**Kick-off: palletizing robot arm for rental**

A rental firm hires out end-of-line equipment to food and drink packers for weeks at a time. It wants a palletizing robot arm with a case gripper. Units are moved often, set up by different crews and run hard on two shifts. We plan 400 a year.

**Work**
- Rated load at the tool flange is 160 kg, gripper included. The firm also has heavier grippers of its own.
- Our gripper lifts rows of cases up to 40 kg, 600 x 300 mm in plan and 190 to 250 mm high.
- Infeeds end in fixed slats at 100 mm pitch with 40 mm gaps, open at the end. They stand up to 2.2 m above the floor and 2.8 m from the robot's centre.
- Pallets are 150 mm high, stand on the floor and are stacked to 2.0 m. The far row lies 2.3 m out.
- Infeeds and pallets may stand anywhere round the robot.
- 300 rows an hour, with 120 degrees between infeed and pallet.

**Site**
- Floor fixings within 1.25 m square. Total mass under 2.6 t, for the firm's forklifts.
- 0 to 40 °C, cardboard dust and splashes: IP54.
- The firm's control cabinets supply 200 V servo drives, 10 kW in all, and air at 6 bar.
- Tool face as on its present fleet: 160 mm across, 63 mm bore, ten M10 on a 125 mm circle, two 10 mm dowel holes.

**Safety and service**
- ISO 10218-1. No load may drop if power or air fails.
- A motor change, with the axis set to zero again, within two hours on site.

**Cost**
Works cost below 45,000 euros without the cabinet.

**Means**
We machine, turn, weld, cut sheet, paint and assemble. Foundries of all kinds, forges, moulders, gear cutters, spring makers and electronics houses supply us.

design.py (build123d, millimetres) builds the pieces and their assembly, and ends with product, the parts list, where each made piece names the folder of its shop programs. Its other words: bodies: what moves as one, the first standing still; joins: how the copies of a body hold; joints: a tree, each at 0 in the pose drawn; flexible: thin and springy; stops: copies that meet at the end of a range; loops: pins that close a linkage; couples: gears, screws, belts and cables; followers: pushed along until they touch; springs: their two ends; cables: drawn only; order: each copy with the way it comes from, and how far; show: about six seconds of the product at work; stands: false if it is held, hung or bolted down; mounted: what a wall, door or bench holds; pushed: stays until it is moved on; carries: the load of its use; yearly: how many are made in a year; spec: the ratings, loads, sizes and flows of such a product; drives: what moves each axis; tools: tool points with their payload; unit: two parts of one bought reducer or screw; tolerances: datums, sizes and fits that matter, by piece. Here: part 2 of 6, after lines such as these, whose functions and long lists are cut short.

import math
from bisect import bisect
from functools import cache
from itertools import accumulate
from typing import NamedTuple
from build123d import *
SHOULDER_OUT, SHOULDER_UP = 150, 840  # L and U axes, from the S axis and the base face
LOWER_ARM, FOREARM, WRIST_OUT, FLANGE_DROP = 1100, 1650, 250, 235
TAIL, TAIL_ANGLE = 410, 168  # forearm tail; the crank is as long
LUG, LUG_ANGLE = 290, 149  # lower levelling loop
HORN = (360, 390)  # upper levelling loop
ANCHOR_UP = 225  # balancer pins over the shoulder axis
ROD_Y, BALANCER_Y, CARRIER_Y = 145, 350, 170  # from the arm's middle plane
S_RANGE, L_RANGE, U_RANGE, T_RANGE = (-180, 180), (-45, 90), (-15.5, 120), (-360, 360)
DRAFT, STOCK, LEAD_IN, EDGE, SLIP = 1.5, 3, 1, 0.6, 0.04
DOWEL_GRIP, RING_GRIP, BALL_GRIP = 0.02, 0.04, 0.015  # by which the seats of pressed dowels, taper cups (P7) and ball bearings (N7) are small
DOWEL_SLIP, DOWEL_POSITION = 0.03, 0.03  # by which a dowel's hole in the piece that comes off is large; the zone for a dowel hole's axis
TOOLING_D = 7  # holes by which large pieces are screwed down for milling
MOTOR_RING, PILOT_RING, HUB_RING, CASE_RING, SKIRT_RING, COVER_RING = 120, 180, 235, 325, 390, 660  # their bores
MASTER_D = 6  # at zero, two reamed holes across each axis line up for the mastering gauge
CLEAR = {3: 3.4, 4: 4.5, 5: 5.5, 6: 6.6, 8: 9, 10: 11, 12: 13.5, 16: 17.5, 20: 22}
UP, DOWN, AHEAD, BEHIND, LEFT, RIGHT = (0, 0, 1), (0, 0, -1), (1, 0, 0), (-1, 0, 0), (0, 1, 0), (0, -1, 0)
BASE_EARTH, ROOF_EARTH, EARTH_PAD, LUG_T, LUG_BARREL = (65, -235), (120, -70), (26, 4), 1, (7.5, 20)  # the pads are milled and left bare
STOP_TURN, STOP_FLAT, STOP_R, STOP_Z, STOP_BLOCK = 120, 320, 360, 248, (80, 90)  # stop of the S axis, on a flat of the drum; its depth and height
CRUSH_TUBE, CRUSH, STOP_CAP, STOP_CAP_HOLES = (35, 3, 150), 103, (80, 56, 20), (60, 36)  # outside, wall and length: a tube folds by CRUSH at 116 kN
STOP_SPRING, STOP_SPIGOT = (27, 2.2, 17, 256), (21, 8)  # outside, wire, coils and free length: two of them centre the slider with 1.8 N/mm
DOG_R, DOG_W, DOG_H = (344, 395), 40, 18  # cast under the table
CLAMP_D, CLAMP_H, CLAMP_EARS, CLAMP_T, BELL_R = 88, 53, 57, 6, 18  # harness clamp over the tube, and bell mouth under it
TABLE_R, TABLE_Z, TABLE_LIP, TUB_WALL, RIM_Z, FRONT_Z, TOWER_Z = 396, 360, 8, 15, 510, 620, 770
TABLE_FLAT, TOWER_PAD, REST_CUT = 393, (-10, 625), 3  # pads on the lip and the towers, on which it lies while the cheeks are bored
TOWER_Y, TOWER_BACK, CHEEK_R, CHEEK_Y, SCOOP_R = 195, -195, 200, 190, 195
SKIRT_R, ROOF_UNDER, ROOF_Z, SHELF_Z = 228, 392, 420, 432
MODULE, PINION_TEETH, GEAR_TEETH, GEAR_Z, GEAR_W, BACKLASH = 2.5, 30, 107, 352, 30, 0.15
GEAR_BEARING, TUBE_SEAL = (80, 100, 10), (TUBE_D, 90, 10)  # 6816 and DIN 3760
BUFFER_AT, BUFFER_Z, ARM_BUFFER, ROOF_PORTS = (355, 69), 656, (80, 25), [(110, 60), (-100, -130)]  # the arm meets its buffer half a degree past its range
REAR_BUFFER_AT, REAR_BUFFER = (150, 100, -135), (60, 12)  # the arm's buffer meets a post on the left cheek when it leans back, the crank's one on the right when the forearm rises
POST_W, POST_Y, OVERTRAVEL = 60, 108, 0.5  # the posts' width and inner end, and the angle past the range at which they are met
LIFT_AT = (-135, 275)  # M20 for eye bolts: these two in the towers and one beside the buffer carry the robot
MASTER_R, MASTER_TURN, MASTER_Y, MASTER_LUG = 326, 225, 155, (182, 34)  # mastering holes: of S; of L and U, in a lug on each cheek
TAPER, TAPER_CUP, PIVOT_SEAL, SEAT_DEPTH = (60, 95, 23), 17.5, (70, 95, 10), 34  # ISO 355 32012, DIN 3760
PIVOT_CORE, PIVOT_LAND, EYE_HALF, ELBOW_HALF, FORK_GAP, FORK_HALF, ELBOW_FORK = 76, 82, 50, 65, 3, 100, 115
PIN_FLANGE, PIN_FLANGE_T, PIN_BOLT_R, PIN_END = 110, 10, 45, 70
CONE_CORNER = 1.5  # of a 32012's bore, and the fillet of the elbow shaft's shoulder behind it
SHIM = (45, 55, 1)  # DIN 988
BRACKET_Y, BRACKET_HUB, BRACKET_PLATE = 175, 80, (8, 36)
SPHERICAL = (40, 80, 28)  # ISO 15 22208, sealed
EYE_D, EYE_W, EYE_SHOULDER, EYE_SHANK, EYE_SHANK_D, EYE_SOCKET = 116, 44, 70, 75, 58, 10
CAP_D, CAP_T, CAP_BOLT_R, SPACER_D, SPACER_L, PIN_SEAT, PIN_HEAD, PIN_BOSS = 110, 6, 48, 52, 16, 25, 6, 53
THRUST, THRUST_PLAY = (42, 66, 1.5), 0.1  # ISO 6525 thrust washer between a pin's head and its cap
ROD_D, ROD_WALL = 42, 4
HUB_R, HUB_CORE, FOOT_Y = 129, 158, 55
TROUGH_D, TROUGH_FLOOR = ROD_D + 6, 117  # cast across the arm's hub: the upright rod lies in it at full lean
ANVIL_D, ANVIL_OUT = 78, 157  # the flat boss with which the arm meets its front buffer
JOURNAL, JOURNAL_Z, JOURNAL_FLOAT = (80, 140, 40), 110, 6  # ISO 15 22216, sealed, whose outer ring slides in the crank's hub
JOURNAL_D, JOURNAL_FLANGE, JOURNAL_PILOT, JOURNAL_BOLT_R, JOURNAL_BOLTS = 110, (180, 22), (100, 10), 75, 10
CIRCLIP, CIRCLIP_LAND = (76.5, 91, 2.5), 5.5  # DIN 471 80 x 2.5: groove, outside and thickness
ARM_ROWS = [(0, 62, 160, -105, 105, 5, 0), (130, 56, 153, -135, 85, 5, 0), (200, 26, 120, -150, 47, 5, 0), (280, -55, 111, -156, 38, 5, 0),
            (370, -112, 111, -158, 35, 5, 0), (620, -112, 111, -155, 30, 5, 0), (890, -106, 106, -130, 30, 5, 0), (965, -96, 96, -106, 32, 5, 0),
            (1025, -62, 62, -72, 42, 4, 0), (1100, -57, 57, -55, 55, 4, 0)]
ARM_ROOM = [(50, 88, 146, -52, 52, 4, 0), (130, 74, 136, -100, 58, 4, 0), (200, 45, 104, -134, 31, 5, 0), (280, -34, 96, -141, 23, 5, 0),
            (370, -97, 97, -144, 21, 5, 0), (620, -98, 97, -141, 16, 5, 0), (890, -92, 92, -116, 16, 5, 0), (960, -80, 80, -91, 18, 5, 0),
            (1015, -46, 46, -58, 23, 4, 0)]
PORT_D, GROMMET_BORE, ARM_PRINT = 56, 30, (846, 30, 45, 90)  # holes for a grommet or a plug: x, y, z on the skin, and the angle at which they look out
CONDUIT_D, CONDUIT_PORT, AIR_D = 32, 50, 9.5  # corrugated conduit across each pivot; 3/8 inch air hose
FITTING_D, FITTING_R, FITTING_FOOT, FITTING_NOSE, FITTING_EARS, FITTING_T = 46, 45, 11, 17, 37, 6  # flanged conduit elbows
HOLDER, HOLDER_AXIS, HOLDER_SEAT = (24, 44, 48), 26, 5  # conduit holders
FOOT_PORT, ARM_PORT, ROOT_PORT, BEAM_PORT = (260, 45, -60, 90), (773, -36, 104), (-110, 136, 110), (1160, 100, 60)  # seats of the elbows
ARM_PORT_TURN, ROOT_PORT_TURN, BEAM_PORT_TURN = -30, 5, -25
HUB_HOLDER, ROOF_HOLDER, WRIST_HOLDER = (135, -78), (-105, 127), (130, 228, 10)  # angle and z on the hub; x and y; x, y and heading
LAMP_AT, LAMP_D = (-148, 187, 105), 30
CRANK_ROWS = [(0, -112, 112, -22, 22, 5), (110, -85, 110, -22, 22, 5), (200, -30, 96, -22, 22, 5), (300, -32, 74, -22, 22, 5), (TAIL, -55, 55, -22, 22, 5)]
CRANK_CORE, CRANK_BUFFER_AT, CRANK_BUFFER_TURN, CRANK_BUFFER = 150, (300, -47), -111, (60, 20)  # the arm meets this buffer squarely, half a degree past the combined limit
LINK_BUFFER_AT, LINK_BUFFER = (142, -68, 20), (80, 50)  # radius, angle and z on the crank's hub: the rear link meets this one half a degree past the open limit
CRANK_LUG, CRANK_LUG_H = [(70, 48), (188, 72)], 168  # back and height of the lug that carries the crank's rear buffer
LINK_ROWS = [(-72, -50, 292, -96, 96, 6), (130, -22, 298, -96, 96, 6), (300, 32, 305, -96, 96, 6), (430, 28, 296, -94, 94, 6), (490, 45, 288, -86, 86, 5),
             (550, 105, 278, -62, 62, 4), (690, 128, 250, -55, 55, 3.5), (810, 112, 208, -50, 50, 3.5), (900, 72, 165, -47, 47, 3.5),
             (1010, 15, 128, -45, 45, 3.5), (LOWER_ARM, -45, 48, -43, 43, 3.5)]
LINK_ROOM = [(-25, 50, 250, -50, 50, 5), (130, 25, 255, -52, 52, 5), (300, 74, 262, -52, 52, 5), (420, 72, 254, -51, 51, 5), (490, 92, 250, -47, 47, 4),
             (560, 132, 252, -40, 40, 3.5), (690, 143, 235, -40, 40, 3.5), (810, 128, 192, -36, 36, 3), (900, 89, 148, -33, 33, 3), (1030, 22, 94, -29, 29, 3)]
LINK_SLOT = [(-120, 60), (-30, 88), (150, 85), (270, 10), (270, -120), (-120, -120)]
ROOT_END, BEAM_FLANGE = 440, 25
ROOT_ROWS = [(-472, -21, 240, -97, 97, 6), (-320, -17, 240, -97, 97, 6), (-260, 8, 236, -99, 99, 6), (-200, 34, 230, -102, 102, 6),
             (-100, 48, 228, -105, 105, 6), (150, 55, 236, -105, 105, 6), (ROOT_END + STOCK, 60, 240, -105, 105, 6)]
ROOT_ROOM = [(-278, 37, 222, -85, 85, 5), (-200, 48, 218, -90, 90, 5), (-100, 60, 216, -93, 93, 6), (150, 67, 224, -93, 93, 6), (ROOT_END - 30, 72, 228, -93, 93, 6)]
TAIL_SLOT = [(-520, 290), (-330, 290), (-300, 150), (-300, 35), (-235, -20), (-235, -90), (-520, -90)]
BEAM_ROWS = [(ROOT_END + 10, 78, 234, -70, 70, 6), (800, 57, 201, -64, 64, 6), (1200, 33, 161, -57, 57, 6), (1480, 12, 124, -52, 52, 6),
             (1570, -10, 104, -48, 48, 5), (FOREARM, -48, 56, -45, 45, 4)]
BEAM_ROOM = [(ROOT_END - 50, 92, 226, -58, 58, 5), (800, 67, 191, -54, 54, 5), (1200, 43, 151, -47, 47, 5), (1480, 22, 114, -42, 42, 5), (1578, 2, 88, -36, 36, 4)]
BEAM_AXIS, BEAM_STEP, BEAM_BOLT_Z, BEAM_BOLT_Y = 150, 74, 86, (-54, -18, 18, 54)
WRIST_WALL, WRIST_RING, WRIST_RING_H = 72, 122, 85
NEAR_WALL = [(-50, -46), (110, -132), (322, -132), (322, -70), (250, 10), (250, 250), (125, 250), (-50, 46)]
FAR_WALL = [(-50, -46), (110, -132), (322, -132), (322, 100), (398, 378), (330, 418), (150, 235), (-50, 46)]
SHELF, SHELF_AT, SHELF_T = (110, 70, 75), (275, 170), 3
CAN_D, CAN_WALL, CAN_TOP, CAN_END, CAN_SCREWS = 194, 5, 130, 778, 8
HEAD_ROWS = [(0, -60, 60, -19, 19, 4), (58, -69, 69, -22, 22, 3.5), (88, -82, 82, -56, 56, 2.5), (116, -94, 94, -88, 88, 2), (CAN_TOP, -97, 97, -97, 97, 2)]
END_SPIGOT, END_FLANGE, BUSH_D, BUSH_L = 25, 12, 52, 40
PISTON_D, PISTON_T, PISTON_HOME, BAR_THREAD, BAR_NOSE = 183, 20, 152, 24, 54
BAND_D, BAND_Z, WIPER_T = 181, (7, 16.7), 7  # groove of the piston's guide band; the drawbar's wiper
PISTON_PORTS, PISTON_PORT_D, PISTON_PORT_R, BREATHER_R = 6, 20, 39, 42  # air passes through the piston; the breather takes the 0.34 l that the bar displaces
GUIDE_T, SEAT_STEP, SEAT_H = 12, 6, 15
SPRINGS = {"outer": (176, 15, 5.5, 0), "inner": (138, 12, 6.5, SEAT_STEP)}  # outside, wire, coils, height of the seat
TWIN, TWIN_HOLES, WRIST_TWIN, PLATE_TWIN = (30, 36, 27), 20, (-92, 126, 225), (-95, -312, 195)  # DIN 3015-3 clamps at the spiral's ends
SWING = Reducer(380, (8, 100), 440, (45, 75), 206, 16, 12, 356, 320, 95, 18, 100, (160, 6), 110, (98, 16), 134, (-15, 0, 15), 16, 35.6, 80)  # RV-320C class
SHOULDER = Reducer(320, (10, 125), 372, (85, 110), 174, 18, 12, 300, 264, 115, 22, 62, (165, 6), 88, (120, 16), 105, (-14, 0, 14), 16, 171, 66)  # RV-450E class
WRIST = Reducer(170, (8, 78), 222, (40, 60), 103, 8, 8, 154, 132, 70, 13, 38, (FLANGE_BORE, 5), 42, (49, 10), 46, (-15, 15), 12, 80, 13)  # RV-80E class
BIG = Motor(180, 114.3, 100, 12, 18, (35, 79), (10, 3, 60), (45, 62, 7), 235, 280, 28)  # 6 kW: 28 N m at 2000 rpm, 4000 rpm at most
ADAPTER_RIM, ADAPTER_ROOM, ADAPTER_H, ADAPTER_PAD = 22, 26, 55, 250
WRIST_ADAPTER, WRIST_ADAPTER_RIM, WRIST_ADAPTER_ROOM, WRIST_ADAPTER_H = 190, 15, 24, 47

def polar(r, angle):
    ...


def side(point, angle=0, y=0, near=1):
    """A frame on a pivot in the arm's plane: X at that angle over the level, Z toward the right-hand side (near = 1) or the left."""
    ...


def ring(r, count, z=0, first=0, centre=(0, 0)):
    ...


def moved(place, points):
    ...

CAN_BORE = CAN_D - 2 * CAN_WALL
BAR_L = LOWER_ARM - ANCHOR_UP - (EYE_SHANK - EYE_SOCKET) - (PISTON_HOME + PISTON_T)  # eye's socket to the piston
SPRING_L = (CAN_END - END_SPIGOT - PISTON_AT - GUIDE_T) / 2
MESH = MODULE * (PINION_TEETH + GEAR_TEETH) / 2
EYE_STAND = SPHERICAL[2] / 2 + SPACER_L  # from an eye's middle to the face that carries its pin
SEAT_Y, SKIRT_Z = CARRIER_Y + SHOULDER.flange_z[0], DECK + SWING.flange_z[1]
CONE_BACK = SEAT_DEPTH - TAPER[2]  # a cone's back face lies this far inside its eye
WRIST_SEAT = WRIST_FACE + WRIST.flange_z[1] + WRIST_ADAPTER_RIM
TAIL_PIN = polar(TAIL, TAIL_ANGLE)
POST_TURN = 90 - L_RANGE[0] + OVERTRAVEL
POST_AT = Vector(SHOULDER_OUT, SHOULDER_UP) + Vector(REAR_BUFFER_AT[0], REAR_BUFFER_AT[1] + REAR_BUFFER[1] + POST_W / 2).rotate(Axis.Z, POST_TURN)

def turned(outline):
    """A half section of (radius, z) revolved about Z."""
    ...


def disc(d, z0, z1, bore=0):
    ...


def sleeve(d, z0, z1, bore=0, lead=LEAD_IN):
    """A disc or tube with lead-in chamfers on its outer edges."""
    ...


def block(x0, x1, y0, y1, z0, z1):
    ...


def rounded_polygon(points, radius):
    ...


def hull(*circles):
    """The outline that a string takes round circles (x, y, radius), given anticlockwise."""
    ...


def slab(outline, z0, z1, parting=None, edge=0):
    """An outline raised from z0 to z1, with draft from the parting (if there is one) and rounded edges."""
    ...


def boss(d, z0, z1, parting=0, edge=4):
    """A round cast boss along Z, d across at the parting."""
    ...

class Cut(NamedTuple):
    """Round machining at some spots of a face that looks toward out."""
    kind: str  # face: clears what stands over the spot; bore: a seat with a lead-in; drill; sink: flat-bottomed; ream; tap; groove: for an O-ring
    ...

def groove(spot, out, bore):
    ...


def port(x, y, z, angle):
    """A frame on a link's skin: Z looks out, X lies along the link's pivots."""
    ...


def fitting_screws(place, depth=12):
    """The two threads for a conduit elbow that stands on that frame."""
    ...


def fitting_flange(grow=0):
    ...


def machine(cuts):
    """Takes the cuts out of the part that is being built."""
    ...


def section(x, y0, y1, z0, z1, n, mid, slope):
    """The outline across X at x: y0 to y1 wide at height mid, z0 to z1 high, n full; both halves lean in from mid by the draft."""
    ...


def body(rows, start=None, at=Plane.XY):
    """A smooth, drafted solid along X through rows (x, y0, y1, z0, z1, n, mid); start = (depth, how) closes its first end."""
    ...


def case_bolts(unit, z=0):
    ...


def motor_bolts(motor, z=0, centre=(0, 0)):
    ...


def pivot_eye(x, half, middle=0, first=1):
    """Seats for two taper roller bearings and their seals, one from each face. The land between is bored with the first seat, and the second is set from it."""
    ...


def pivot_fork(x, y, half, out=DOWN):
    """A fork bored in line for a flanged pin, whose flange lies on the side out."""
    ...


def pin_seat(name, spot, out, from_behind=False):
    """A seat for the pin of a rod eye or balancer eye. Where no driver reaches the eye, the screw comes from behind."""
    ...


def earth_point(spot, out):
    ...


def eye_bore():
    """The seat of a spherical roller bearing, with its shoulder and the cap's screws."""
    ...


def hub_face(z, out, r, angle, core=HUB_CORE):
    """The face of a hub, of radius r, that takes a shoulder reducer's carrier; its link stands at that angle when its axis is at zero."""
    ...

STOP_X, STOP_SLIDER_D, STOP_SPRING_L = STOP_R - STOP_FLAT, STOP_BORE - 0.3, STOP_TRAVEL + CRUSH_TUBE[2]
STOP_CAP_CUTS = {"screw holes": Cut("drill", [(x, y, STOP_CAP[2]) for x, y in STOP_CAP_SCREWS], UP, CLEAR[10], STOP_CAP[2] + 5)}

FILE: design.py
def make_stop_cap():
    with BuildPart() as part:
        add(plate((*STOP_CAP[:2], 4), STOP_CAP[2]))
        machine(STOP_CAP_CUTS)
    return part.part


def make_stop_spring():
    outside, wire, *_ = STOP_SPRING
    return disc(outside, 0, STOP_SPRING_L, outside - 2 * wire)


# ================================================================ turret
def cheek(near):
    """A frame on the shoulder axis in the turret's middle plane, Y up and Z outward."""
    return side(Vector(SHOULDER_OUT, SHOULDER_UP), 90 - 90 * near, near=near)


def tub_radius(z):
    return TABLE_R - TABLE_LIP - (z - TABLE_Z) * math.tan(math.radians(1))


def cheek_cuts(name, near):
    out, seat = (0, -near, 0), moved(cheek(near), [(0, 0, SEAT_Y)])
    mark, rim = polar(1, MASTER_TURN), MASTER_LUG[0] + MASTER_LUG[1] / 2
    return {f"{name} face": Cut("face", seat, out, SHOULDER.flange_d + 6, STOCK + 1, SHOULDER.case_d - 2 * STOCK),
            f"{name} bore": Cut("bore", seat, out, SHOULDER.case_d, 32, SHOULDER.case_d - 2 * STOCK),
            f"{name} screws": Cut("tap", moved(cheek(near), case_bolts(SHOULDER, SEAT_Y)), out, 12, 28),
            f"{name} mastering hole": Cut("ream", [(SHOULDER_OUT + mark.X * rim, -near * MASTER_Y, SHOULDER_UP + mark.Y * rim)], (mark.X, 0, mark.Y), MASTER_D, MASTER_LUG[1] + 2),
            **pin_seat(f"{name} anchor", (SHOULDER_OUT, -near * (BALANCER_Y - EYE_STAND), SHOULDER_UP + ANCHOR_UP), out)}


LUG_AT = Vector(SHOULDER_OUT, SHOULDER_UP) + polar(LUG, LUG_ANGLE)
TURRET_CUTS = {
    "skirt face": Cut("face", [(0, 0, SKIRT_Z)], DOWN, 2 * SKIRT_R + 4, STOCK + 1, SWING.case_d - 2 * STOCK),
    "skirt bore": Cut("bore", [(0, 0, SKIRT_Z)], DOWN, SWING.case_d, 28, SWING.case_d - 2 * STOCK),
    "case screws": Cut("tap", case_bolts(SWING, SKIRT_Z), DOWN, 12, 24),
    "skirt groove": groove((0, 0, SKIRT_Z), DOWN, SKIRT_RING),
    "roof face": Cut("face", [(0, 0, ROOF_UNDER)], DOWN, 140, STOCK + 1, TUBE_SEAL[1] - 2 * STOCK),
    "gear bearing": Cut("bore", [(0, 0, ROOF_UNDER)], DOWN, GEAR_BEARING[1] - BALL_GRIP, GEAR_BEARING[2], TUBE_SEAL[1] - 2 * STOCK),
    "seal seat": Cut("bore", [(0, 0, ROOF_UNDER + GEAR_BEARING[2])], DOWN, TUBE_SEAL[1], ROOF_Z - ROOF_UNDER - GEAR_BEARING[2] + 2, TUBE_SEAL[1] - 2 * STOCK),
    "motor face": Cut("face", [(-MESH, 0, SHELF_Z)], UP, 252, STOCK + 1, BIG.spigot - 8),
    "motor spigot": Cut("bore", [(-MESH, 0, SHELF_Z)], UP, BIG.spigot, 6, BIG.spigot - 8),
    "motor screws": Cut("tap", motor_bolts(BIG, SHELF_Z, (-MESH, 0)), UP, 12, 22),
    "motor groove": groove((-MESH, 0, SHELF_Z), UP, MOTOR_RING),
    "grease ports": Cut("tap", [(*p, ROOF_Z) for p in ROOF_PORTS], UP, 10, ROOF_Z - ROOF_UNDER + 2),
    "clamp screws": Cut("tap", ring(CLAMP_EARS, 2, ROOF_Z, 90), UP, 6, 12),
    **earth_point((*ROOF_EARTH, ROOF_Z + EARTH_PAD[1]), UP),
    "holder screw": Cut("tap", [(*ROOF_HOLDER, ROOF_Z)], UP, 6, 13),
    "eye bolts": Cut("tap", [*((LIFT_AT[0], s * LIFT_AT[1], TOWER_Z) for s in (1, -1)), (BUFFER_AT[0], -BUFFER_AT[1], FRONT_Z + 4 + STOCK)], UP, 20, 32),
    "mastering hole": Cut("ream", [(-MASTER_R, 0, TABLE_Z + TUB_WALL)], UP, MASTER_D, TUB_WALL + 3),
    "lip rest": Cut("face", [(0, REST_CUT - TABLE_FLAT, TABLE_Z + 18)], RIGHT, 146, REST_CUT),
    "tower rest": Cut("face", [(TOWER_PAD[0], REST_CUT - TABLE_FLAT, TOWER_PAD[1])], RIGHT, 40, REST_CUT),
    "buffer seat": Cut("face", [(*BUFFER_AT, BUFFER_Z)], UP, ARM_BUFFER[0] + 12, STOCK + 1),
    "buffer": Cut("tap", [(*BUFFER_AT, BUFFER_Z)], UP, 10, 22),
    "drains": Cut("drill", [polar(335, s * a) + Vector(0, 0, TABLE_Z + TUB_WALL + 2) for a in (2, 28, 140, 155, 170) for s in (1, -1)], UP, TOOLING_D, TUB_WALL + 6),
    **cheek_cuts("right", 1), **cheek_cuts("left", -1),
    **pin_seat("lug", (LUG_AT.X, ROD_Y + EYE_STAND, LUG_AT.Y), RIGHT, True),
    "tooling": Cut("drill", [(x, -TABLE_R, z) for x, z in ((-120, 480), (60, 480), (-120, 710), (60, 570))], RIGHT, TOOLING_D, 2 * TABLE_R),
}


def tower_plan(near, inset):
    y = -near * (TOWER_Y + inset)
    return rounded_polygon([(TOWER_BACK + inset, y), (500, y), (500, -near * 500), (TOWER_BACK + inset, -near * 500)], 30 - inset)


def scoop(grow, start):
    """The flared recess in which a shoulder drive lies."""
    return turned([(0, start), (SCOOP_R + grow, start), (SCOOP_R + grow, SEAT_Y + 8), (SCOOP_R + grow + 36, TABLE_R + 30), (0, TABLE_R + 30)])


@cache
def turret_outside():
    floor, inside = TABLE_Z + TUB_WALL, lambda z: tub_radius(z) - TUB_WALL
    tub = turned([(0, floor), (tub_radius(floor), floor), (tub_radius(TOWER_Z), TOWER_Z), (0, TOWER_Z)])
    with BuildPart() as part:
        with BuildSketch(Plane.XZ) as half:  # gear housing, floor and rim
            Polygon((0, SKIRT_Z - STOCK), (SKIRT_R - 2, SKIRT_Z - STOCK), (SKIRT_R, TABLE_Z), (TABLE_R, TABLE_Z), (TABLE_R - 1, TABLE_Z + 36),
                    (tub_radius(TABLE_Z + 46) + 2, TABLE_Z + 46), (tub_radius(RIM_Z) + 2, RIM_Z), (inside(RIM_Z), RIM_Z), (inside(RIM_Z) - 3, floor),
                    (SKIRT_R - 4, floor), (SKIRT_R - 12, ROOF_Z), (0, ROOF_Z), align=None)
            fillet([v for v in half.vertices() if v.X > 0 and abs(v.Y - RIM_Z) < 0.01], 5)
            fillet([v for v in half.vertices() if v.X > 0 and min(abs(v.Y - floor), abs(v.Y - ROOF_Z)) < 0.01], 12)
        revolve(axis=Axis.Z)
        add([block(-100, 100, s * TABLE_FLAT, s * 500, 0, RIM_Z) for s in (1, -1)], mode=Mode.SUBTRACT)
        add(Rot(0, 0, 180) * turned([(inside(RIM_Z) + 1, RIM_Z - 10), (tub_radius(RIM_Z - 10), RIM_Z - 10), (tub_radius(FRONT_Z), FRONT_Z), (inside(FRONT_Z), FRONT_Z)])
            & block(0, 500, -TOWER_Y - 10, TOWER_Y + 10, 0, TOWER_Z))
        add(Pos(BUFFER_AT) * boss(ARM_BUFFER[0] + 2, FRONT_Z - 20, BUFFER_Z + STOCK, BUFFER_Z - 20))
        add(Pos(BUFFER_AT[0], -BUFFER_AT[1]) * boss(54, FRONT_Z - 40, FRONT_Z + 4 + STOCK, FRONT_Z - 30))
        add(Pos(-MESH, 0) * slab(rounded_polygon([(s * 94, t * 94) for s, t in ((1, 1), (-1, 1), (-1, -1), (1, -1))], 24), ROOF_Z - 18, SHELF_Z + STOCK))
        add(Pos(-MESH, 0) * disc(150, floor - 5, ROOF_Z))
        add(Pos(ROOF_EARTH) * boss(EARTH_PAD[0], ROOF_Z, ROOF_Z + EARTH_PAD[1] + STOCK, ROOF_Z, 2))
        dog = rounded_polygon([(DOG_R[0], -DOG_W / 2), (DOG_R[1], -DOG_W / 2), (DOG_R[1], DOG_W / 2), (DOG_R[0], DOG_W / 2)], 3)
        add(Rot(0, 0, STOP_TURN + 90) * slab(dog, TABLE_Z - DOG_H, TABLE_Z, TABLE_Z, 1))
        for near in (1, -1):
            tower = tub & slab(tower_plan(near, 0), floor, TOWER_Z)
            tower = tower.solid().fillet(12, tower.edges().group_by(Axis.Z)[-1])
            add(tower - cheek(near) * scoop(0, SEAT_Y - 6))
            with Locations(cheek(near)):
                add(sleeve(2 * CHEEK_R, CHEEK_Y, SEAT_Y + STOCK, lead=5))
                add(slab(hull((0, 110, 84), (32, ANCHOR_UP + 22, 16), (-32, ANCHOR_UP + 22, 16)), TOWER_Y + 4, SEAT_Y - 12, edge=6))
                add(Pos(0, ANCHOR_UP) * sleeve(66, TOWER_Y, BALANCER_Y - EYE_STAND + STOCK, lead=3))
            add(side(Vector(TOWER_PAD), near=near) * sleeve(36, TABLE_FLAT - TUB_WALL, TABLE_FLAT, lead=3))
            add(side(Vector(SHOULDER_OUT, SHOULDER_UP) + polar(MASTER_LUG[0], MASTER_TURN), near=near) * sleeve(MASTER_LUG[1], MASTER_Y - 17, TOWER_Y + 5, lead=3))
        web = hull((LUG_AT.X, LUG_AT.Y, 48), (TOWER_BACK + 34, 880, 40), (TOWER_BACK + 60, TOWER_Z - 10, 30), (SHOULDER_OUT - 40, SHOULDER_UP + 40, 130))
        foot = hull((POST_AT.X, POST_AT.Y, 50), (POST_AT.X, TOWER_Z - 10, 60))
        add([side(Vector(0, 0)) * slab(outline, *z, edge=8) for outline, z in ((web, (-TOWER_Y - 36, -TOWER_Y - 2)), (foot, (TOWER_Y + 2, TOWER_Y + 36)))])
        add(side(LUG_AT) * sleeve(70, -TOWER_Y - 35, STOCK - ROD_Y - EYE_STAND, lead=3))
        post = rounded_polygon([(s * POST_W / 2, t * POST_W / 2) for s, t in ((1, 0), (0, 1), (-1, 1), (-1, -1), (1, -1))], 5)  # its rear corner is left off, over the swing motor's face
        add([side(POST_AT, POST_TURN) * slab(post, *z, edge=3) for z in ((-TOWER_Y - 25, -POST_Y), (POST_Y, TOWER_Y + 25))])
    return part.part


@cache
def turret_rooms():
    """Cores: the gear chamber, both towers and both reducer bores."""
    chamber_r, bore_r = SWING.case_d / 2 - STOCK, SHOULDER.case_d / 2
    with BuildPart() as chamber:
        add(turned([(0, SKIRT_Z - 50), (chamber_r - 2, SKIRT_Z - 50), (chamber_r, SKIRT_Z - STOCK), (chamber_r, ROOF_UNDER - 10), (chamber_r - 12, ROOF_UNDER + 2), (72, ROOF_UNDER + 2),
                    (66, ROOF_UNDER - STOCK), (TUBE_SEAL[1] / 2 - STOCK, ROOF_UNDER - STOCK), (TUBE_SEAL[1] / 2 - STOCK, ROOF_Z + 30), (0, ROOF_Z + 30)]))
        add(Pos(-MESH, 0) * turned([(0, GEAR_Z - 14), (46, GEAR_Z - 14), (46, TABLE_Z + 15), (BIG.spigot / 2 - 4, TABLE_Z + 25), (BIG.spigot / 2 - 4, SHELF_Z + 30), (0, SHELF_Z + 30)]))
    rooms, top = [chamber.part], TOWER_Z - TUB_WALL
    for near in (1, -1):
        with BuildPart() as tower:
            add(turned([(0, TABLE_Z - 40), (tub_radius(TABLE_Z) - TUB_WALL - 8, TABLE_Z - 40), (tub_radius(TABLE_Z) - TUB_WALL - 6, TABLE_Z), (tub_radius(top) - TUB_WALL, top), (0, top)]))
            add(slab(tower_plan(near, TUB_WALL), 0, TOWER_Z), mode=Mode.INTERSECT)
            add([cheek(near) * scoop(TUB_WALL, 0), sleeve(2 * SKIRT_R + 16, 0, ROOF_Z + 16, lead=14), Pos(LIFT_AT[0], -near * LIFT_AT[1]) * boss(50, TOWER_Z - 46, TOWER_Z, TOWER_Z)], mode=Mode.SUBTRACT)
        rooms += [tower.part,
                  cheek(near) * turned([(0, CHEEK_Y - 20), (bore_r + 3, CHEEK_Y - 20), (bore_r + 3, SEAT_Y - 32), (bore_r - STOCK, SEAT_Y - 28), (bore_r - STOCK, SEAT_Y + 30), (0, SEAT_Y + 30)]),
                  cheek(near) * Pos(0, ANCHOR_UP) * disc(32, TOWER_Y - 20, BALANCER_Y - EYE_STAND - 66)]
    return rooms


def make_turret():
    with BuildPart() as part:
        add(turret_outside())
        add(turret_rooms(), mode=Mode.SUBTRACT)
        machine(TURRET_CUTS)
    return part.part


ADAPTER_CUTS = {
    "joint face": Cut("face", [(0, 0, 0)], DOWN, SHOULDER.flange_d + 6, STOCK + 1, SHOULDER.ring_d + 8),
    "register": Cut("bore", [(0, 0, 0)], DOWN, SHOULDER.case_d, SHOULDER.case_z[1] - SHOULDER.flange_z[1] + 1, SHOULDER.ring_d + 4),
    "spigot": Cut("bore", [(0, 0, ADAPTER_ROOM)], DOWN, BIG.spigot, ADAPTER_H - ADAPTER_ROOM + STOCK + 2, BIG.spigot - 2 * STOCK),
    "motor face": Cut("face", [(0, 0, ADAPTER_H)], UP, ADAPTER_PAD + 8, STOCK + 1, BIG.spigot - 2 * STOCK),
    "joint groove": groove((0, 0, 0), DOWN, CASE_RING), "motor groove": groove((0, 0, ADAPTER_H), UP, MOTOR_RING),
    "screw seats": Cut("face", case_bolts(SHOULDER, ADAPTER_RIM), UP, 20, 8),
    "screw holes": Cut("drill", case_bolts(SHOULDER, ADAPTER_RIM), UP, CLEAR[12], ADAPTER_RIM + 6),
    "motor screws": Cut("tap", motor_bolts(BIG, ADAPTER_H), UP, 12, 19.5),
    "grease ports": Cut("tap", ring(108, 2, ADAPTER_H, 0), UP, 10, ADAPTER_H - ADAPTER_ROOM + 4),
    "tooling": Cut("drill", ring(SHOULDER.case_r + 2, 6, ADAPTER_RIM + 2), UP, TOOLING_D, ADAPTER_RIM + 8),
}


@cache
def adapter_outside():
    rim, dome = SHOULDER.flange_d / 2, SHOULDER.case_r - 11
    with BuildPart() as part:
        with BuildSketch(Plane.XZ) as half:
            Polygon((0, -STOCK), (rim, -STOCK), (rim - 1, ADAPTER_RIM + 2), (dome + 1, ADAPTER_RIM + 2), (dome, ADAPTER_H - 9), (ADAPTER_PAD / 2 + 3, ADAPTER_H - 4),
                    (ADAPTER_PAD / 2, ADAPTER_H + STOCK), (0, ADAPTER_H + STOCK), align=None)
            fillet([v for v in half.vertices() if abs(v.X - dome) < 0.01], 8)
        revolve(axis=Axis.Z)
    return part.part


def adapter_room():
    with BuildPart() as room:
        add([boss(SHOULDER.ring_d + 6, -30, ADAPTER_ROOM, -STOCK, 8), boss(BIG.spigot - 2 * STOCK, 0, ADAPTER_H + 25, 0)])
    return room.part


def make_motor_adapter():
    with BuildPart() as part:
        add(adapter_outside())
        add(adapter_room(), mode=Mode.SUBTRACT)
        machine(ADAPTER_CUTS)
    return part.part


# ================================================================ links; X runs along each, Z along its pivots toward the right-hand side
FORE_AFT = Plane((0, 0, 0), x_dir=AHEAD, z_dir=LEFT)  # the lower arm is parted in the plane of its two axes


def journal_bolts(z):
    return ring(JOURNAL_BOLT_R, JOURNAL_BOLTS, z, 180 / JOURNAL_BOLTS)


def tooling(spots, half):
    return Cut("drill", [(x, y, half) for x, y in spots], UP, TOOLING_D, 2 * half)


FOOT_FITTING, ARM_FITTING = port(*FOOT_PORT) * Rot(0, 0, -90), Pos(ARM_PORT) * Rot(0, 0, ARM_PORT_TURN)  # X is the way that the conduit leaves
HUB_FLAT = Plane(polar(HUB_R - 1, HUB_HOLDER[0]) + Vector(0, 0, HUB_HOLDER[1]), x_dir=polar(1, HUB_HOLDER[0] + 90), z_dir=polar(1, HUB_HOLDER[0])).location

ARM_CUTS = {
    **hub_face(-CARRIER_Y, DOWN, HUB_R, 90), **pivot_eye(LOWER_ARM, ELBOW_HALF, first=-1),
    "inner face": Cut("face", [(0, 0, -FOOT_Y)], UP, 2 * HUB_R + 4, STOCK + 1, 88),
    "journal seat": Cut("bore", [(0, 0, -FOOT_Y)], UP, JOURNAL_PILOT[0], JOURNAL_PILOT[1] + 2, 88),
    "journal screws": Cut("tap", journal_bolts(-FOOT_Y), UP, 12, 36),
    "conduit seat": Cut("face", [ARM_PORT], UP, 2 * FITTING_EARS + 24, 8), "conduit port": Cut("bore", [ARM_PORT], UP, CONDUIT_PORT, 15),
    "upper fitting screws": fitting_screws(ARM_FITTING, 15), "lower fitting screws": fitting_screws(FOOT_FITTING),
    "holder screw": Cut("tap", [HUB_FLAT.position], tuple(Plane(HUB_FLAT).z_dir), 6, 13),
    "buffer": Cut("tap", [REAR_BUFFER_AT], LEFT, 10, 20), "eye bolt": Cut("tap", [(380, -25, 112)], UP, 12, 20),
    "tooling": tooling([(x, y) for x in (380, 880) for y in (-85, -25)], 130),
}


@cache
def arm_outside():
    with BuildPart() as part:
        add(body(ARM_ROWS, at=FORE_AFT))
        add(sleeve(2 * HUB_R, -CARRIER_Y - STOCK, STOCK - FOOT_Y, lead=2))
        add(HUB_FLAT * block(-20, 20, -HOLDER[1] / 2 - 2, HOLDER[1] / 2 + 6, 0, 2), mode=Mode.SUBTRACT)
        add(Pos(LOWER_ARM, 0) * sleeve(140, -ELBOW_HALF - STOCK, ELBOW_HALF + STOCK, lead=2))
        add(FOOT_FITTING * slab(fitting_flange(3), -FOOT_PORT[1], 0, -FOOT_PORT[1]))
        add(port(*REAR_BUFFER_AT, 90) * boss(REAR_BUFFER[0] + 8, -REAR_BUFFER_AT[1], 0, -REAR_BUFFER_AT[1], 2))
        add(port(BUFFER_AT[0] - SHOULDER_OUT, 0, -BUFFER_AT[1], -90) * boss(ANVIL_D, 0, ANVIL_OUT, edge=2))
        add(port(0, TROUGH_FLOOR + TROUGH_D / 2, -ROD_Y, 0) * disc(TROUGH_D, -HUB_R, HUB_R), mode=Mode.SUBTRACT)
    return part.part


@cache
def arm_rooms():
    with BuildPart() as room:
        add(body(ARM_ROOM, at=FORE_AFT))
        add(sleeve(HUB_CORE, -CARRIER_Y - 30, -FOOT_Y - 30, lead=6))
        add(disc(88, -FOOT_Y - 40, 20 - FOOT_Y))
        add([port(*p) * boss(d + 2, -45, 45, -45) for p, d in ((FOOT_PORT, CONDUIT_PORT), (ARM_PRINT, PORT_D))])
    return [room.part, Pos(LOWER_ARM, 0) * disc(PIVOT_CORE, -ELBOW_HALF - 20, ELBOW_HALF + 20)]


def make_lower_arm():
    with BuildPart() as part:
        add(arm_outside())
        add(arm_rooms(), mode=Mode.SUBTRACT)
        machine(ARM_CUTS)
    return part.part


PILOT_FLOOR, JOURNAL_CORE = CARRIER_Y - SHOULDER.pilot[1] - 2, JOURNAL[1] - 2 * STOCK
LINK_BUFFER_PAD = Rot(0, 0, LINK_BUFFER_AT[1]) * Pos(LINK_BUFFER_AT[0], 0)
CRANK_BUFFER_PAD = Pos(CRANK_BUFFER_AT) * Rot(0, 0, CRANK_BUFFER_TURN)
CRANK_LUG_ON = Rot(0, 0, POST_TURN - (TAIL_ANGLE - U_RANGE[0] + OVERTRAVEL))
CRANK_LUG_SEAT = CRANK_LUG_ON * Pos(*REAR_BUFFER_AT[:2], -REAR_BUFFER_AT[2]) * Rot(DRAFT - 90, 0, 0)  # Z looks out of the lug's drafted face
CRANK_CUTS = {
    **hub_face(CARRIER_Y, UP, HUB_R + 3, TAIL_ANGLE, JOURNAL_CORE - 4), **pivot_eye(TAIL, EYE_HALF, first=-1),
    "inner face": Cut("face", [(0, 0, -30)], DOWN, CRANK_CORE + 46, STOCK + 1, CRANK_CORE - 2),
    "register": Cut("bore", [(0, 0, -30)], DOWN, CRANK_CORE + 2 * STOCK, 8, CRANK_CORE - 2),
    "journal seat": Cut("bore", [(0, 0, PILOT_FLOOR)], UP, JOURNAL[1] + SLIP / 2, PILOT_FLOOR - JOURNAL_Z + JOURNAL_FLOAT + 1, JOURNAL_CORE - 4),
    "link buffer": Cut("tap", moved(LINK_BUFFER_PAD, [(0, 0, LINK_BUFFER_AT[2])]), tuple(polar(1, LINK_BUFFER_AT[1])), 10, 22),
    "buffer": Cut("tap", [(*CRANK_BUFFER_AT, 0)], tuple(polar(1, CRANK_BUFFER_TURN)), 10, 22),
    "rear buffer": Cut("tap", [CRANK_LUG_SEAT.position], tuple(Plane(CRANK_LUG_SEAT).z_dir), 10, 20),
    "tooling": tooling([(175, -5), (175, 65), (285, 0), (285, 45)], 32),
}


@cache
def crank_outside():
    with BuildPart() as part:
        add(body(CRANK_ROWS))
        add(boss(2 * HUB_R + 12, -25, CARRIER_Y + STOCK, edge=3))
        add(boss(CRANK_CORE + 40, -30 - STOCK, 0, edge=2))
        add(Pos(TAIL, 0) * boss(140, -EYE_HALF - STOCK, EYE_HALF + STOCK, edge=2))
        for pad, half, z in ((LINK_BUFFER_PAD, LINK_BUFFER[0] / 2 + 3, LINK_BUFFER_AT[2]), (CRANK_BUFFER_PAD, CRANK_BUFFER[0] / 2 + 3, 0)):
            add(pad * slab(rounded_polygon([(-30, -half), (STOCK, -half), (STOCK, half), (-30, half)], 5), z - half, z + half, 0, 2))
        face = REAR_BUFFER_AT[1] + CRANK_LUG_SEAT.position.Z * math.tan(math.radians(DRAFT))
        add(CRANK_LUG_ON * slab(rounded_polygon([*CRANK_LUG, (CRANK_LUG[-1][0], face), (CRANK_LUG[0][0], face)], 8), 0, CRANK_LUG_H, 0, 2))
    return part.part


@cache
def crank_rooms():
    step = JOURNAL_Z - JOURNAL_FLOAT
    with BuildPart() as room:
        add(boss(CRANK_CORE, -60, step, edge=2))
        add(boss(JOURNAL_CORE, step, CARRIER_Y + 40, step))
    return [room.part, Pos(TAIL, 0) * boss(PIVOT_CORE, -EYE_HALF - 30, EYE_HALF + 30)]


def make_crank():
    with BuildPart() as part:
        add(crank_outside())
        add([*crank_rooms(), LINK_BUFFER_PAD * block(0, 2 * STOCK, -LINK_BUFFER[0], LINK_BUFFER[0], -HUB_R, HUB_R)], mode=Mode.SUBTRACT)
        add(CRANK_BUFFER_PAD * block(0, 2 * STOCK, -CRANK_BUFFER[0] / 2 - 4, CRANK_BUFFER[0] / 2 + 4, -HUB_R, HUB_R), mode=Mode.SUBTRACT)
        machine(CRANK_CUTS)
    return part.part


def fork_core(x, y, half):
    return Pos(x, y) * disc(PIVOT_SEAL[0] - 2 * STOCK, -half - 25, half + 25)


LINK_CUTS = {**pivot_fork(0, 0, FORK_HALF), **pivot_eye(LOWER_ARM, EYE_HALF), "tooling": tooling([(130, 200), (400, 120), (700, 190), (930, 105)], 100)}
LINK_CUTS["eye bolts"] = Cut("tap", [(x, y, LINK_ROWS[1][4]) for x, y, _ in LINK_CUTS["tooling"].spots[:2]], UP, 12, 24)
LINK_VENT = (1000, 70)  # core print in the neck


@cache
def link_outside():
    with BuildPart() as part:
        add(body(LINK_ROWS, start=(140, "barrel")))
        add(boss(136, -FORK_HALF - STOCK, FORK_HALF, edge=3))
        add(Pos(LOWER_ARM, 0) * boss(140, -EYE_HALF - STOCK, EYE_HALF + STOCK, edge=2))
    return part.part


@cache
def link_rooms():
    with BuildPart() as room:
        add(body(LINK_ROOM, start=(90, "barrel")))
        add(slab(rounded_polygon(LINK_SLOT, 25), -EYE_HALF - FORK_GAP, EYE_HALF + FORK_GAP, 0))
        add(Plane((*LINK_VENT, 0), z_dir=RIGHT).location * disc(30, 0, 100))
    return [room.part, fork_core(0, 0, FORK_HALF), Pos(LOWER_ARM, 0) * boss(PIVOT_CORE, -EYE_HALF - 30, EYE_HALF + 30)]


def make_rear_link():
    with BuildPart() as part:
        add(link_outside())
        add(link_rooms(), mode=Mode.SUBTRACT)
        machine(LINK_CUTS)
    return part.part


def beam_bolts(x):
    return [(x, BEAM_AXIS + y, s * BEAM_BOLT_Z) for y in BEAM_BOLT_Y for s in (1, -1)]


def beam_dowels(x):
    return [(x, BEAM_AXIS, s * BEAM_BOLT_Z) for s in (1, -1)]


ROOT_FITTING, BEAM_FITTING = Pos(ROOT_PORT) * Rot(0, 0, ROOT_PORT_TURN), Pos(BEAM_PORT) * Rot(0, 0, BEAM_PORT_TURN)
ROOT_CUTS = {
    **{f"tail {name}": cut for name, cut in pivot_fork(TAIL_PIN.X, TAIL_PIN.Y, FORK_HALF).items()},
    **{f"elbow {name}": cut for name, cut in pivot_fork(0, 0, ELBOW_FORK, UP).items()},
    "beam screws": Cut("tap", beam_bolts(ROOT_END), AHEAD, 12, 25),
    "beam dowels": Cut("ream", beam_dowels(ROOT_END), AHEAD, 10 - DOWEL_GRIP, 16),
    "fitting screws": fitting_screws(ROOT_FITTING, 15), "lamp": Cut("tap", [LAMP_AT], UP, 16, 20, fine=1.5), "eye bolt": Cut("tap", [(80, 235, 0)], LEFT, 12, 17),
    "tooling": tooling([(-385, 190), (-210, 105), (330, 115), (330, 185)], 110),
}


def elbow_ears():
    outline = hull((0, 0, 74), (95, 100, 24), (-95, 100, 24))
    return [slab(outline, ELBOW_HALF + FORK_GAP, ELBOW_FORK - 5, ELBOW_HALF + FORK_GAP, 5), slab(outline, 5 - ELBOW_FORK, -ELBOW_HALF - FORK_GAP, -ELBOW_HALF - FORK_GAP, 5)]


@cache
def root_outside():
    with BuildPart() as part:
        add(body(ROOT_ROWS, start=(130, "barrel")))
        add(Pos(TAIL_PIN) * boss(132, -FORK_HALF - STOCK, FORK_HALF, edge=2))
        add(elbow_ears())
        add([boss(130, 90, ELBOW_FORK + STOCK, 90, 2), boss(130, -ELBOW_FORK, -90, -90, 2)])
        add([ROOT_FITTING * slab(fitting_flange(2), -20, 0, -20), Pos(LAMP_AT) * boss(LAMP_D + 4, -14, 0, -14, 1)])
    return part.part


@cache
def root_rooms():
    with BuildPart() as room:
        add(body(ROOT_ROOM, start=(55, "dome")))
        add([block(-112, 112, 0, 96, s * (ELBOW_HALF + FORK_GAP), s * 120) for s in (1, -1)], mode=Mode.SUBTRACT)
        add(disc(164, -ELBOW_HALF - FORK_GAP, ELBOW_HALF + FORK_GAP))
        add(ROOT_FITTING * boss(CONDUIT_PORT + 2, -40, 30, -40))
        with BuildSketch(Plane.YZ.offset(ROOT_END - 50)):
            with Locations((BEAM_AXIS, 0)):
                RectangleRounded(124, 112, 30)
        extrude(amount=80)
    return [room.part, slab(rounded_polygon(TAIL_SLOT, 20), -EYE_HALF - FORK_GAP, EYE_HALF + FORK_GAP, 0), fork_core(TAIL_PIN.X, TAIL_PIN.Y, FORK_HALF), fork_core(0, 0, ELBOW_FORK)]


def make_forearm_root():
    with BuildPart() as part:
        add(root_outside())
        add(root_rooms(), mode=Mode.SUBTRACT)
        split(bisect_by=Plane.YZ.offset(ROOT_END), keep=Keep.BOTTOM)
        machine(ROOT_CUTS)
    return part.part


BEAM_SEAT = ROOT_END + BEAM_FLANGE - 2
BEAM_CUTS = {
    **pivot_eye(FOREARM, EYE_HALF),
    "screw holes": Cut("drill", beam_bolts(ROOT_END), BEHIND, CLEAR[12], BEAM_FLANGE + 4),
    "dowels": Cut("ream", beam_dowels(ROOT_END), BEHIND, 10 + DOWEL_SLIP, 16),
    "fitting screws": fitting_screws(BEAM_FITTING, 20),
    "tooling": tooling([(560, 120), (560, 180), (1480, 40), (1480, 80)], 75),
}


@cache
def beam_outside():
    with BuildPart() as part:
        add([body(BEAM_ROWS), BEAM_FITTING * slab(fitting_flange(2), -16, 0, -16)])
        extrude(Face(section(ROOT_END - STOCK, *ROOT_ROWS[-1][1:], 0, math.tan(math.radians(DRAFT)))), BEAM_FLANGE + STOCK, dir=AHEAD)
        add(Pos(FOREARM, 0) * boss(140, -EYE_HALF - STOCK, EYE_HALF + STOCK, edge=2))
    return part.part


@cache
def beam_rooms():
    with BuildPart() as room:
        add(body(BEAM_ROOM))
        add(BEAM_FITTING * boss(CONDUIT_PORT + 2, -40, 30, -40))
    return [room.part, Pos(FOREARM, 0) * boss(PIVOT_CORE, -EYE_HALF - 30, EYE_HALF + 30)]


def make_forearm_beam():
    with BuildPart() as part:
        add(beam_outside())
        add(beam_rooms(), mode=Mode.SUBTRACT)
        split(bisect_by=Plane.YZ.offset(ROOT_END), keep=Keep.TOP)
        add([block(BEAM_SEAT, BEAM_SEAT + 10, 0, 300, s * BEAM_STEP, s * 120) for s in (1, -1)], mode=Mode.SUBTRACT)
        machine(BEAM_CUTS)
    return part.part


BRACKET_PINS = [polar(LUG, LUG_ANGLE), Vector(HORN)]
BRACKET_PARTING = -sum(BRACKET_PLATE) / 2
BRACKET_CUTS = {**pivot_eye(0, BRACKET_HUB / 2, -BRACKET_HUB / 2), **pin_seat("heel", BRACKET_PINS[0], UP, True), **pin_seat("tip", BRACKET_PINS[1], UP),
                "tooling": Cut("drill", [(-150, 100), (-120, 195), (240, 335), (185, 175)], UP, TOOLING_D, BRACKET_PLATE[1] + 4)}


@cache
def bracket_outside():
    heel, tip = BRACKET_PINS
    with BuildPart() as part:
        add(slab(hull((0, 0, 66), (tip.X, tip.Y, 46), (heel.X, heel.Y, 46)), -BRACKET_PLATE[1], -BRACKET_PLATE[0], BRACKET_PARTING, 6))
        window = hull((-5, 120, 22), (170, 255, 16), (-85, 152, 16))
        for z in (0, -BRACKET_HUB / 2):
            extrude(Pos(0, 0, BRACKET_PARTING) * window, z - BRACKET_PARTING, taper=-3, mode=Mode.SUBTRACT)
        add(boss(140, -BRACKET_HUB - STOCK, STOCK, BRACKET_PARTING, 2))
        add([Pos(p) * boss(72, -55, STOCK, BRACKET_PARTING, 2) for p in BRACKET_PINS])
    return part.part


def bracket_rooms():
    return [boss(PIVOT_CORE, -BRACKET_HUB - 30, 30, BRACKET_PARTING)]


def make_elbow_bracket():
    with BuildPart() as part:
        add(bracket_outside())
        add(bracket_rooms(), mode=Mode.SUBTRACT)
        machine(BRACKET_CUTS)
    return part.part


T_AXIS = Plane((WRIST_OUT, 0, 0), x_dir=AHEAD, z_dir=LEFT).location  # in the wrist housing, whose Y points up
HORN_Z = EYE_STAND - ROD_Y
SHELF_SCREWS = [(SHELF_AT[0] - 42, SHELF_AT[1] + y) for y in (30, 58)]
WRIST_CUTS = {
    **pivot_fork(0, 0, FORK_HALF), **pin_seat("horn", (*HORN, HORN_Z), DOWN),
    "drive face": Cut("face", moved(T_AXIS, [(0, 0, WRIST_SEAT)]), RIGHT, 2 * WRIST_RING + 8, STOCK + 1, WRIST_ADAPTER - 2 * STOCK),
    "drive bore": Cut("bore", moved(T_AXIS, [(0, 0, WRIST_SEAT)]), RIGHT, WRIST_ADAPTER, 36, WRIST_ADAPTER - 2 * STOCK),
    "drive screws": Cut("tap", moved(T_AXIS, case_bolts(WRIST, WRIST_SEAT)), RIGHT, 8, 24),
    "shelf screws": Cut("tap", [(x, y, FORK_HALF - 2) for x, y in SHELF_SCREWS], UP, 6, 16),
    "holder screw": Cut("tap", [(*WRIST_HOLDER[:2], FORK_HALF - 2)], UP, 6, 13), "clamp screw": Cut("tap", [(WRIST_OUT, *WRIST_TWIN[:2])], UP, 6, 15),
    "mastering hole": Cut("ream", [(WRIST_OUT + WRIST_RING, WRIST_SEAT + 20, 0)], AHEAD, MASTER_D, 12),
    "tooling": tooling([(105, -70), (110, 110), (200, 30), (185, 215)], FORK_HALF + 2),
}


def wrist_walls():
    return rounded_polygon(NEAR_WALL, 30), rounded_polygon(FAR_WALL, 30)


@cache
def wrist_outside():
    near, far = wrist_walls()
    with BuildPart() as part:
        add([slab(near, WRIST_WALL, FORK_HALF - 2, WRIST_WALL, 8), slab(far, 2 - FORK_HALF, -WRIST_WALL, -WRIST_WALL, 8)])
        add([boss(132, EYE_HALF + FORK_GAP, FORK_HALF, WRIST_WALL, 2), boss(132, -FORK_HALF - STOCK, -EYE_HALF - FORK_GAP, -WRIST_WALL, 2)])
        add(Pos(HORN) * boss(72, HORN_Z - STOCK, HORN_Z + 54, -WRIST_WALL, 2))
        add(T_AXIS * sleeve(2 * WRIST_RING, WRIST_SEAT - STOCK, WRIST_SEAT + WRIST_RING_H, lead=3))
        add(Pos(WRIST_OUT, *WRIST_TWIN[:2]) * boss(52, -14, 0, -14, 2))
    return part.part


@cache
def wrist_rooms():
    r, top = WRIST_ADAPTER / 2 - STOCK, WRIST_SEAT + WRIST_RING_H
    with BuildPart() as room:
        add(T_AXIS * disc(2 * r, WRIST_SEAT - 30, top + 20))
        add([block(0, 400, WRIST_SEAT + 48, 100, s * WRIST_WALL, s * 150) for s in (1, -1)], mode=Mode.SUBTRACT)
    return [room.part, fork_core(0, 0, FORK_HALF)]


def make_wrist_housing():
    with BuildPart() as part:
        add(wrist_outside())
        add(wrist_rooms(), mode=Mode.SUBTRACT)
        machine(WRIST_CUTS)
    return part.part


# ================================================================ rods and balancers
ALONG_X = Plane.YZ.location
ROD_EYE_CUTS = {**eye_bore(), "shank end": Cut("face", [(EYE_SHANK, 0, 0)], AHEAD, EYE_SHANK_D + 4, STOCK + 2),
                "socket": Cut("bore", [(EYE_SHANK, 0, 0)], AHEAD, ROD_D + 0.2, EYE_SOCKET)}
HEAD_CUTS = eye_bore()


@cache
def rod_eye_outside():
    with BuildPart() as part:
        add(boss(EYE_D - 2, -EYE_W / 2, EYE_W / 2 + STOCK, edge=2))
        add(ALONG_X * turned([(0, 30), (17, 30), (20, 50), (EYE_SHANK_D / 2, 60), (EYE_SHANK_D / 2, EYE_SHANK + 2), (0, EYE_SHANK + STOCK + 1)]))
    return part.part


def eye_rooms():
    return [boss(EYE_SHOULDER, -EYE_W, EYE_W)]


def make_rod_eye():
    with BuildPart() as part:
        add(rod_eye_outside())
        add(eye_rooms(), mode=Mode.SUBTRACT)
        machine(ROD_EYE_CUTS)
    return part.part


@cache
def head_outside():
    with BuildPart() as part:
        add(body(HEAD_ROWS))
        add(boss(132, -EYE_W / 2, EYE_W / 2 + STOCK, edge=2))
        add(ALONG_X * sleeve(CAN_BORE - 2, CAN_TOP - 4, CAN_TOP + 14, lead=2))
    return part.part


def head_rooms():
    return [*eye_rooms(), ALONG_X * turned([(0, 78), (26, 78), (68, 116), (78, CAN_TOP + 4), (79, CAN_TOP + 30), (0, CAN_TOP + 30)])]


def make_balancer_head():
    with BuildPart() as part:
        add(head_outside())
        add(head_rooms(), mode=Mode.SUBTRACT)
        machine(HEAD_CUTS)
    return part.part


CAN_SCREW_Z = END_SPIGOT / 2
CAN_CUTS = {f"screw {k}": Cut("drill", [p + Vector(0, 0, CAN_END - CAN_TOP - CAN_SCREW_Z)], tuple(p.normalized()), 10.2, CAN_WALL + 3) for k, p in enumerate(ring(CAN_D / 2, CAN_SCREWS))}
END_CUTS = {f"screw {k}": Cut("tap", [p + Vector(0, 0, CAN_SCREW_Z)], tuple(p.normalized()), 10, 19) for k, p in enumerate(ring(CAN_BORE / 2, CAN_SCREWS))}
END_CUTS["vent"] = Cut("drill", [(BREATHER_R, 0, END_SPIGOT + END_FLANGE)], UP, 8, END_SPIGOT + END_FLANGE + SEAT_H + 4)
END_CUTS["breather"] = Cut("tap", END_CUTS["vent"].spots, UP, 12, 12, fine=1.5)
PISTON_CUTS = {"ports": Cut("drill", ring(PISTON_PORT_R, PISTON_PORTS, PISTON_T), UP, PISTON_PORT_D, PISTON_T + SEAT_H + 8)}


def rod_tube(span):
    with BuildPart() as part:
        with BuildSketch():
            Circle(ROD_D / 2)
            Circle(ROD_D / 2 - ROD_WALL, mode=Mode.SUBTRACT)
        extrude(amount=span - 2 * (EYE_SHANK - EYE_SOCKET))
    return part.part


def make_upright_rod():
    return rod_tube(LOWER_ARM)


def make_overhead_rod():
    return rod_tube(FOREARM)


def make_balancer_tube():
    """Cylinder tube, honed for the piston's band and the end's spigot."""
    with BuildPart() as part:
        with BuildSketch():
            Circle(CAN_D / 2)
            Circle(CAN_BORE / 2, mode=Mode.SUBTRACT)
        extrude(amount=CAN_END - CAN_TOP)
        machine(CAN_CUTS)
    return part.part


def shaft(outside, inside=()):
    """A turned piece from rows of (diameter, z0, z1) along its outside and its bores, with every edge chamfered."""
    with BuildPart() as part:
        with BuildSketch(Plane.XZ) as half:
            for rows, mode in ((outside, Mode.ADD), (inside, Mode.SUBTRACT)):
                for d, z0, z1 in rows:
                    with Locations((0, z0)):
                        Rectangle(d / 2, z1 - z0, align=(Align.MIN, Align.MIN), mode=mode)
            face, probes = half.sketch.face(), [Vector(s, t) * 0.05 for s in (1, -1) for t in (1, -1)]
            chamfer([v for v in half.vertices() if v.X > 0 and sum(face.is_inside(Plane.XZ.from_local_coords(Vector(v.X, v.Y) + p)) for p in probes) == 1], EDGE)
        revolve(axis=Axis.Z)
    return part.part


def spring_seats(z0, z1, below=True, above=False):
    """The two spigots that centre a pack of nested springs, beyond a flange from z0 to z1."""
    return [(outer - 2 * wire - 1, z0 - below * high, z1 + above * high) for (outer, wire, *_), high in zip(SPRINGS.values(), (SEAT_STEP, SEAT_H))]


def make_balancer_end():
    top = END_SPIGOT + END_FLANGE
    with BuildPart() as part:
        add(shaft([*spring_seats(0, 0), (CAN_BORE - 0.5, 0, END_SPIGOT), (CAN_D + 4, END_SPIGOT, top)], [(BUSH_D, -SEAT_H, top)]))
        machine(END_CUTS)
    return part.part


def make_drawbar():
    nut = BAR_L + PISTON_T - 8
    return shaft([(ROD_D - 0.1, 0, BAR_L), (BAR_THREAD, BAR_L, nut), (BAR_THREAD - 4.4, nut, nut + 6), (BAR_THREAD, nut + 6, BAR_L + BAR_NOSE)])


def make_piston():
    with BuildPart() as part:
        add(shaft([*spring_seats(0, 0), (PISTON_D, 0, BAND_Z[0]), (BAND_D, *BAND_Z), (PISTON_D, BAND_Z[1], PISTON_T)], [(ROD_D + 0.5, -SEAT_H, 0), (BAR_THREAD + 0.2, 0, PISTON_T)]))
        machine(PISTON_CUTS)
    return part.part


def make_spring_guide():
    half = GUIDE_T / 2
    return shaft([*spring_seats(-half, half, above=True), (CAN_BORE - 4, -half, half)], [(ROD_D + 0.2, -half - SEAT_H, half + SEAT_H)])


def coil(name):
    outer, wire, _, step = SPRINGS[name]
    return disc(outer, 0, SPRING_L - 2 * step, outer - 2 * wire)


def make_outer_spring():
    return coil("outer")


def make_inner_spring():
    return coil("inner")


# ================================================================ pins, sleeves and caps; z = 0 is the middle of the eye
PIN_CUTS = {"flange holes": Cut("drill", ring(PIN_BOLT_R, 4, FORK_HALF + PIN_FLANGE_T, 45), UP, CLEAR[8], PIN_FLANGE_T + 3),
            "end thread": Cut("tap", [(0, 0, -PIN_END)], DOWN, 16, 28)}
SHAFT_END, NUT_Z = BALANCER_Y - EYE_STAND, -(BRACKET_Y + BRACKET_HUB + 3)
SHAFT_CUTS = {"flange holes": Cut("drill", ring(PIN_BOLT_R, 4, ELBOW_FORK + PIN_FLANGE_T, 45), UP, CLEAR[8], PIN_FLANGE_T + 3),
              "right thread": Cut("tap", [(0, 0, SHAFT_END - PIN_SEAT)], UP, 16, 28), "left thread": Cut("tap", [(0, 0, PIN_SEAT - SHAFT_END)], DOWN, 16, 28)}
CAP_CUTS = {"screw holes": Cut("drill", ring(CAP_BOLT_R, 4, EYE_W / 2 + CAP_T, 45), UP, CLEAR[6], CAP_T + 2.5)}
PLUG_SEAT, EYE_SCREW_SEAT, EYE_PIN_END = 17 - FORK_HALF, SPHERICAL[2] / 2 + PIN_HEAD - 17, 1 - EYE_STAND - PIN_SEAT
THRUST_Z = SPHERICAL[2] / 2 + PIN_HEAD + THRUST_PLAY
ROD_PIN_CUTS = {"thread": Cut("tap", [(0, 0, EYE_PIN_END)], DOWN, 16, 32)}
JOURNAL_TOP, CIRCLIP_Z = JOURNAL_FLANGE[1] - FOOT_Y, JOURNAL_Z + JOURNAL[2]
JOURNAL_CUTS = {"head seats": Cut("sink", journal_bolts(JOURNAL_TOP), UP, 20, 12), "screw holes": Cut("drill", journal_bolts(-FOOT_Y), DOWN, CLEAR[12], JOURNAL_FLANGE[1] + 5),
                "tooling": Cut("drill", ring(JOURNAL_BOLT_R, JOURNAL_BOLTS // 2, -FOOT_Y), DOWN, TOOLING_D, JOURNAL_FLANGE[1] + 3)}


def make_pivot_pin():
    cone = EYE_HALF - CONE_BACK
    with BuildPart() as part:
        add(shaft([(TAPER[0] - SLIP / 2, -PIN_END, cone), (PIVOT_SEAL[0] - SLIP, cone, FORK_HALF), (PIN_FLANGE, FORK_HALF, FORK_HALF + PIN_FLANGE_T)]))
        machine(PIN_CUTS)
    return part.part


def make_pivot_plug():
    """Screwed down on the pin's end, it preloads both cones; the shim between is chosen to suit them."""
    cone = CONE_BACK - EYE_HALF
    return shaft([(PIVOT_SEAL[0] - SLIP, -FORK_HALF, cone)], [(TAPER[0] + SLIP / 2, -PIN_END - SHIM[2], cone), (CLEAR[16], -FORK_HALF, cone), (26, -FORK_HALF, PLUG_SEAT)])

def make_elbow_shaft():
    cone, d = ELBOW_HALF - CONE_BACK, TAPER[0]
    with BuildPart() as part:
        add(shaft([(d - 6, -SHAFT_END, NUT_Z - 16), (d, NUT_Z - 16, NUT_Z + 2), (d - 3.5, NUT_Z + 2, NUT_Z + 7), (d, NUT_Z + 7, cone), (PIVOT_SEAL[0] - SLIP, cone, ELBOW_FORK),
                   (PIN_FLANGE, ELBOW_FORK, ELBOW_FORK + PIN_FLANGE_T), (PIVOT_SEAL[0], ELBOW_FORK, SHAFT_END)],
                  [(SPHERICAL[0], -SHAFT_END, PIN_SEAT - SHAFT_END), (SPHERICAL[0], SHAFT_END - PIN_SEAT, SHAFT_END)]))
        fillet(part.edges().filter_by(GeomType.CIRCLE).filter_by_position(Axis.Z, cone - 0.01, cone + 0.01).sort_by(SortBy.RADIUS)[0], CONE_CORNER)
        machine(SHAFT_CUTS)
    return part.part


def spacer(d, bore, length):
    return shaft([(d, 0, length)], [(bore, 0, length)])


def make_elbow_sleeve():
    return spacer(PIVOT_SEAL[0] - SLIP, TAPER[0] + SLIP / 2, BRACKET_Y + 2 * CONE_BACK - ELBOW_HALF)


def make_elbow_collar():
    return spacer(PIVOT_SEAL[0] - SLIP, TAPER[0] + SLIP / 2, -NUT_Z - BRACKET_Y - BRACKET_HUB + CONE_BACK)


def make_crank_journal():
    """The lower arm's second support: bolted to its foot, it reaches into the crank's hub, close to that reducer's bearings.
    Of 39 kN and 6.6 kN m at full reach in a swing its bearing takes 27 kN, which leaves the L reducer 5.9 of the 8.8 kN m that it may hold."""
    groove_end = CIRCLIP_Z + CIRCLIP[2] + 0.15
    with BuildPart() as part:
        add(shaft([(JOURNAL_PILOT[0] - SLIP / 2, -FOOT_Y - JOURNAL_PILOT[1], -FOOT_Y), (JOURNAL_FLANGE[0], -FOOT_Y, JOURNAL_TOP), (JOURNAL_D, JOURNAL_TOP, JOURNAL_Z - 4),
                   (JOURNAL[0] + 12, JOURNAL_Z - 4, JOURNAL_Z), (JOURNAL[0] + 0.02, JOURNAL_Z, CIRCLIP_Z), (CIRCLIP[0], CIRCLIP_Z, groove_end), (JOURNAL[0] + 0.02, groove_end, groove_end + CIRCLIP_LAND)]))
        machine(JOURNAL_CUTS)
    return part.part
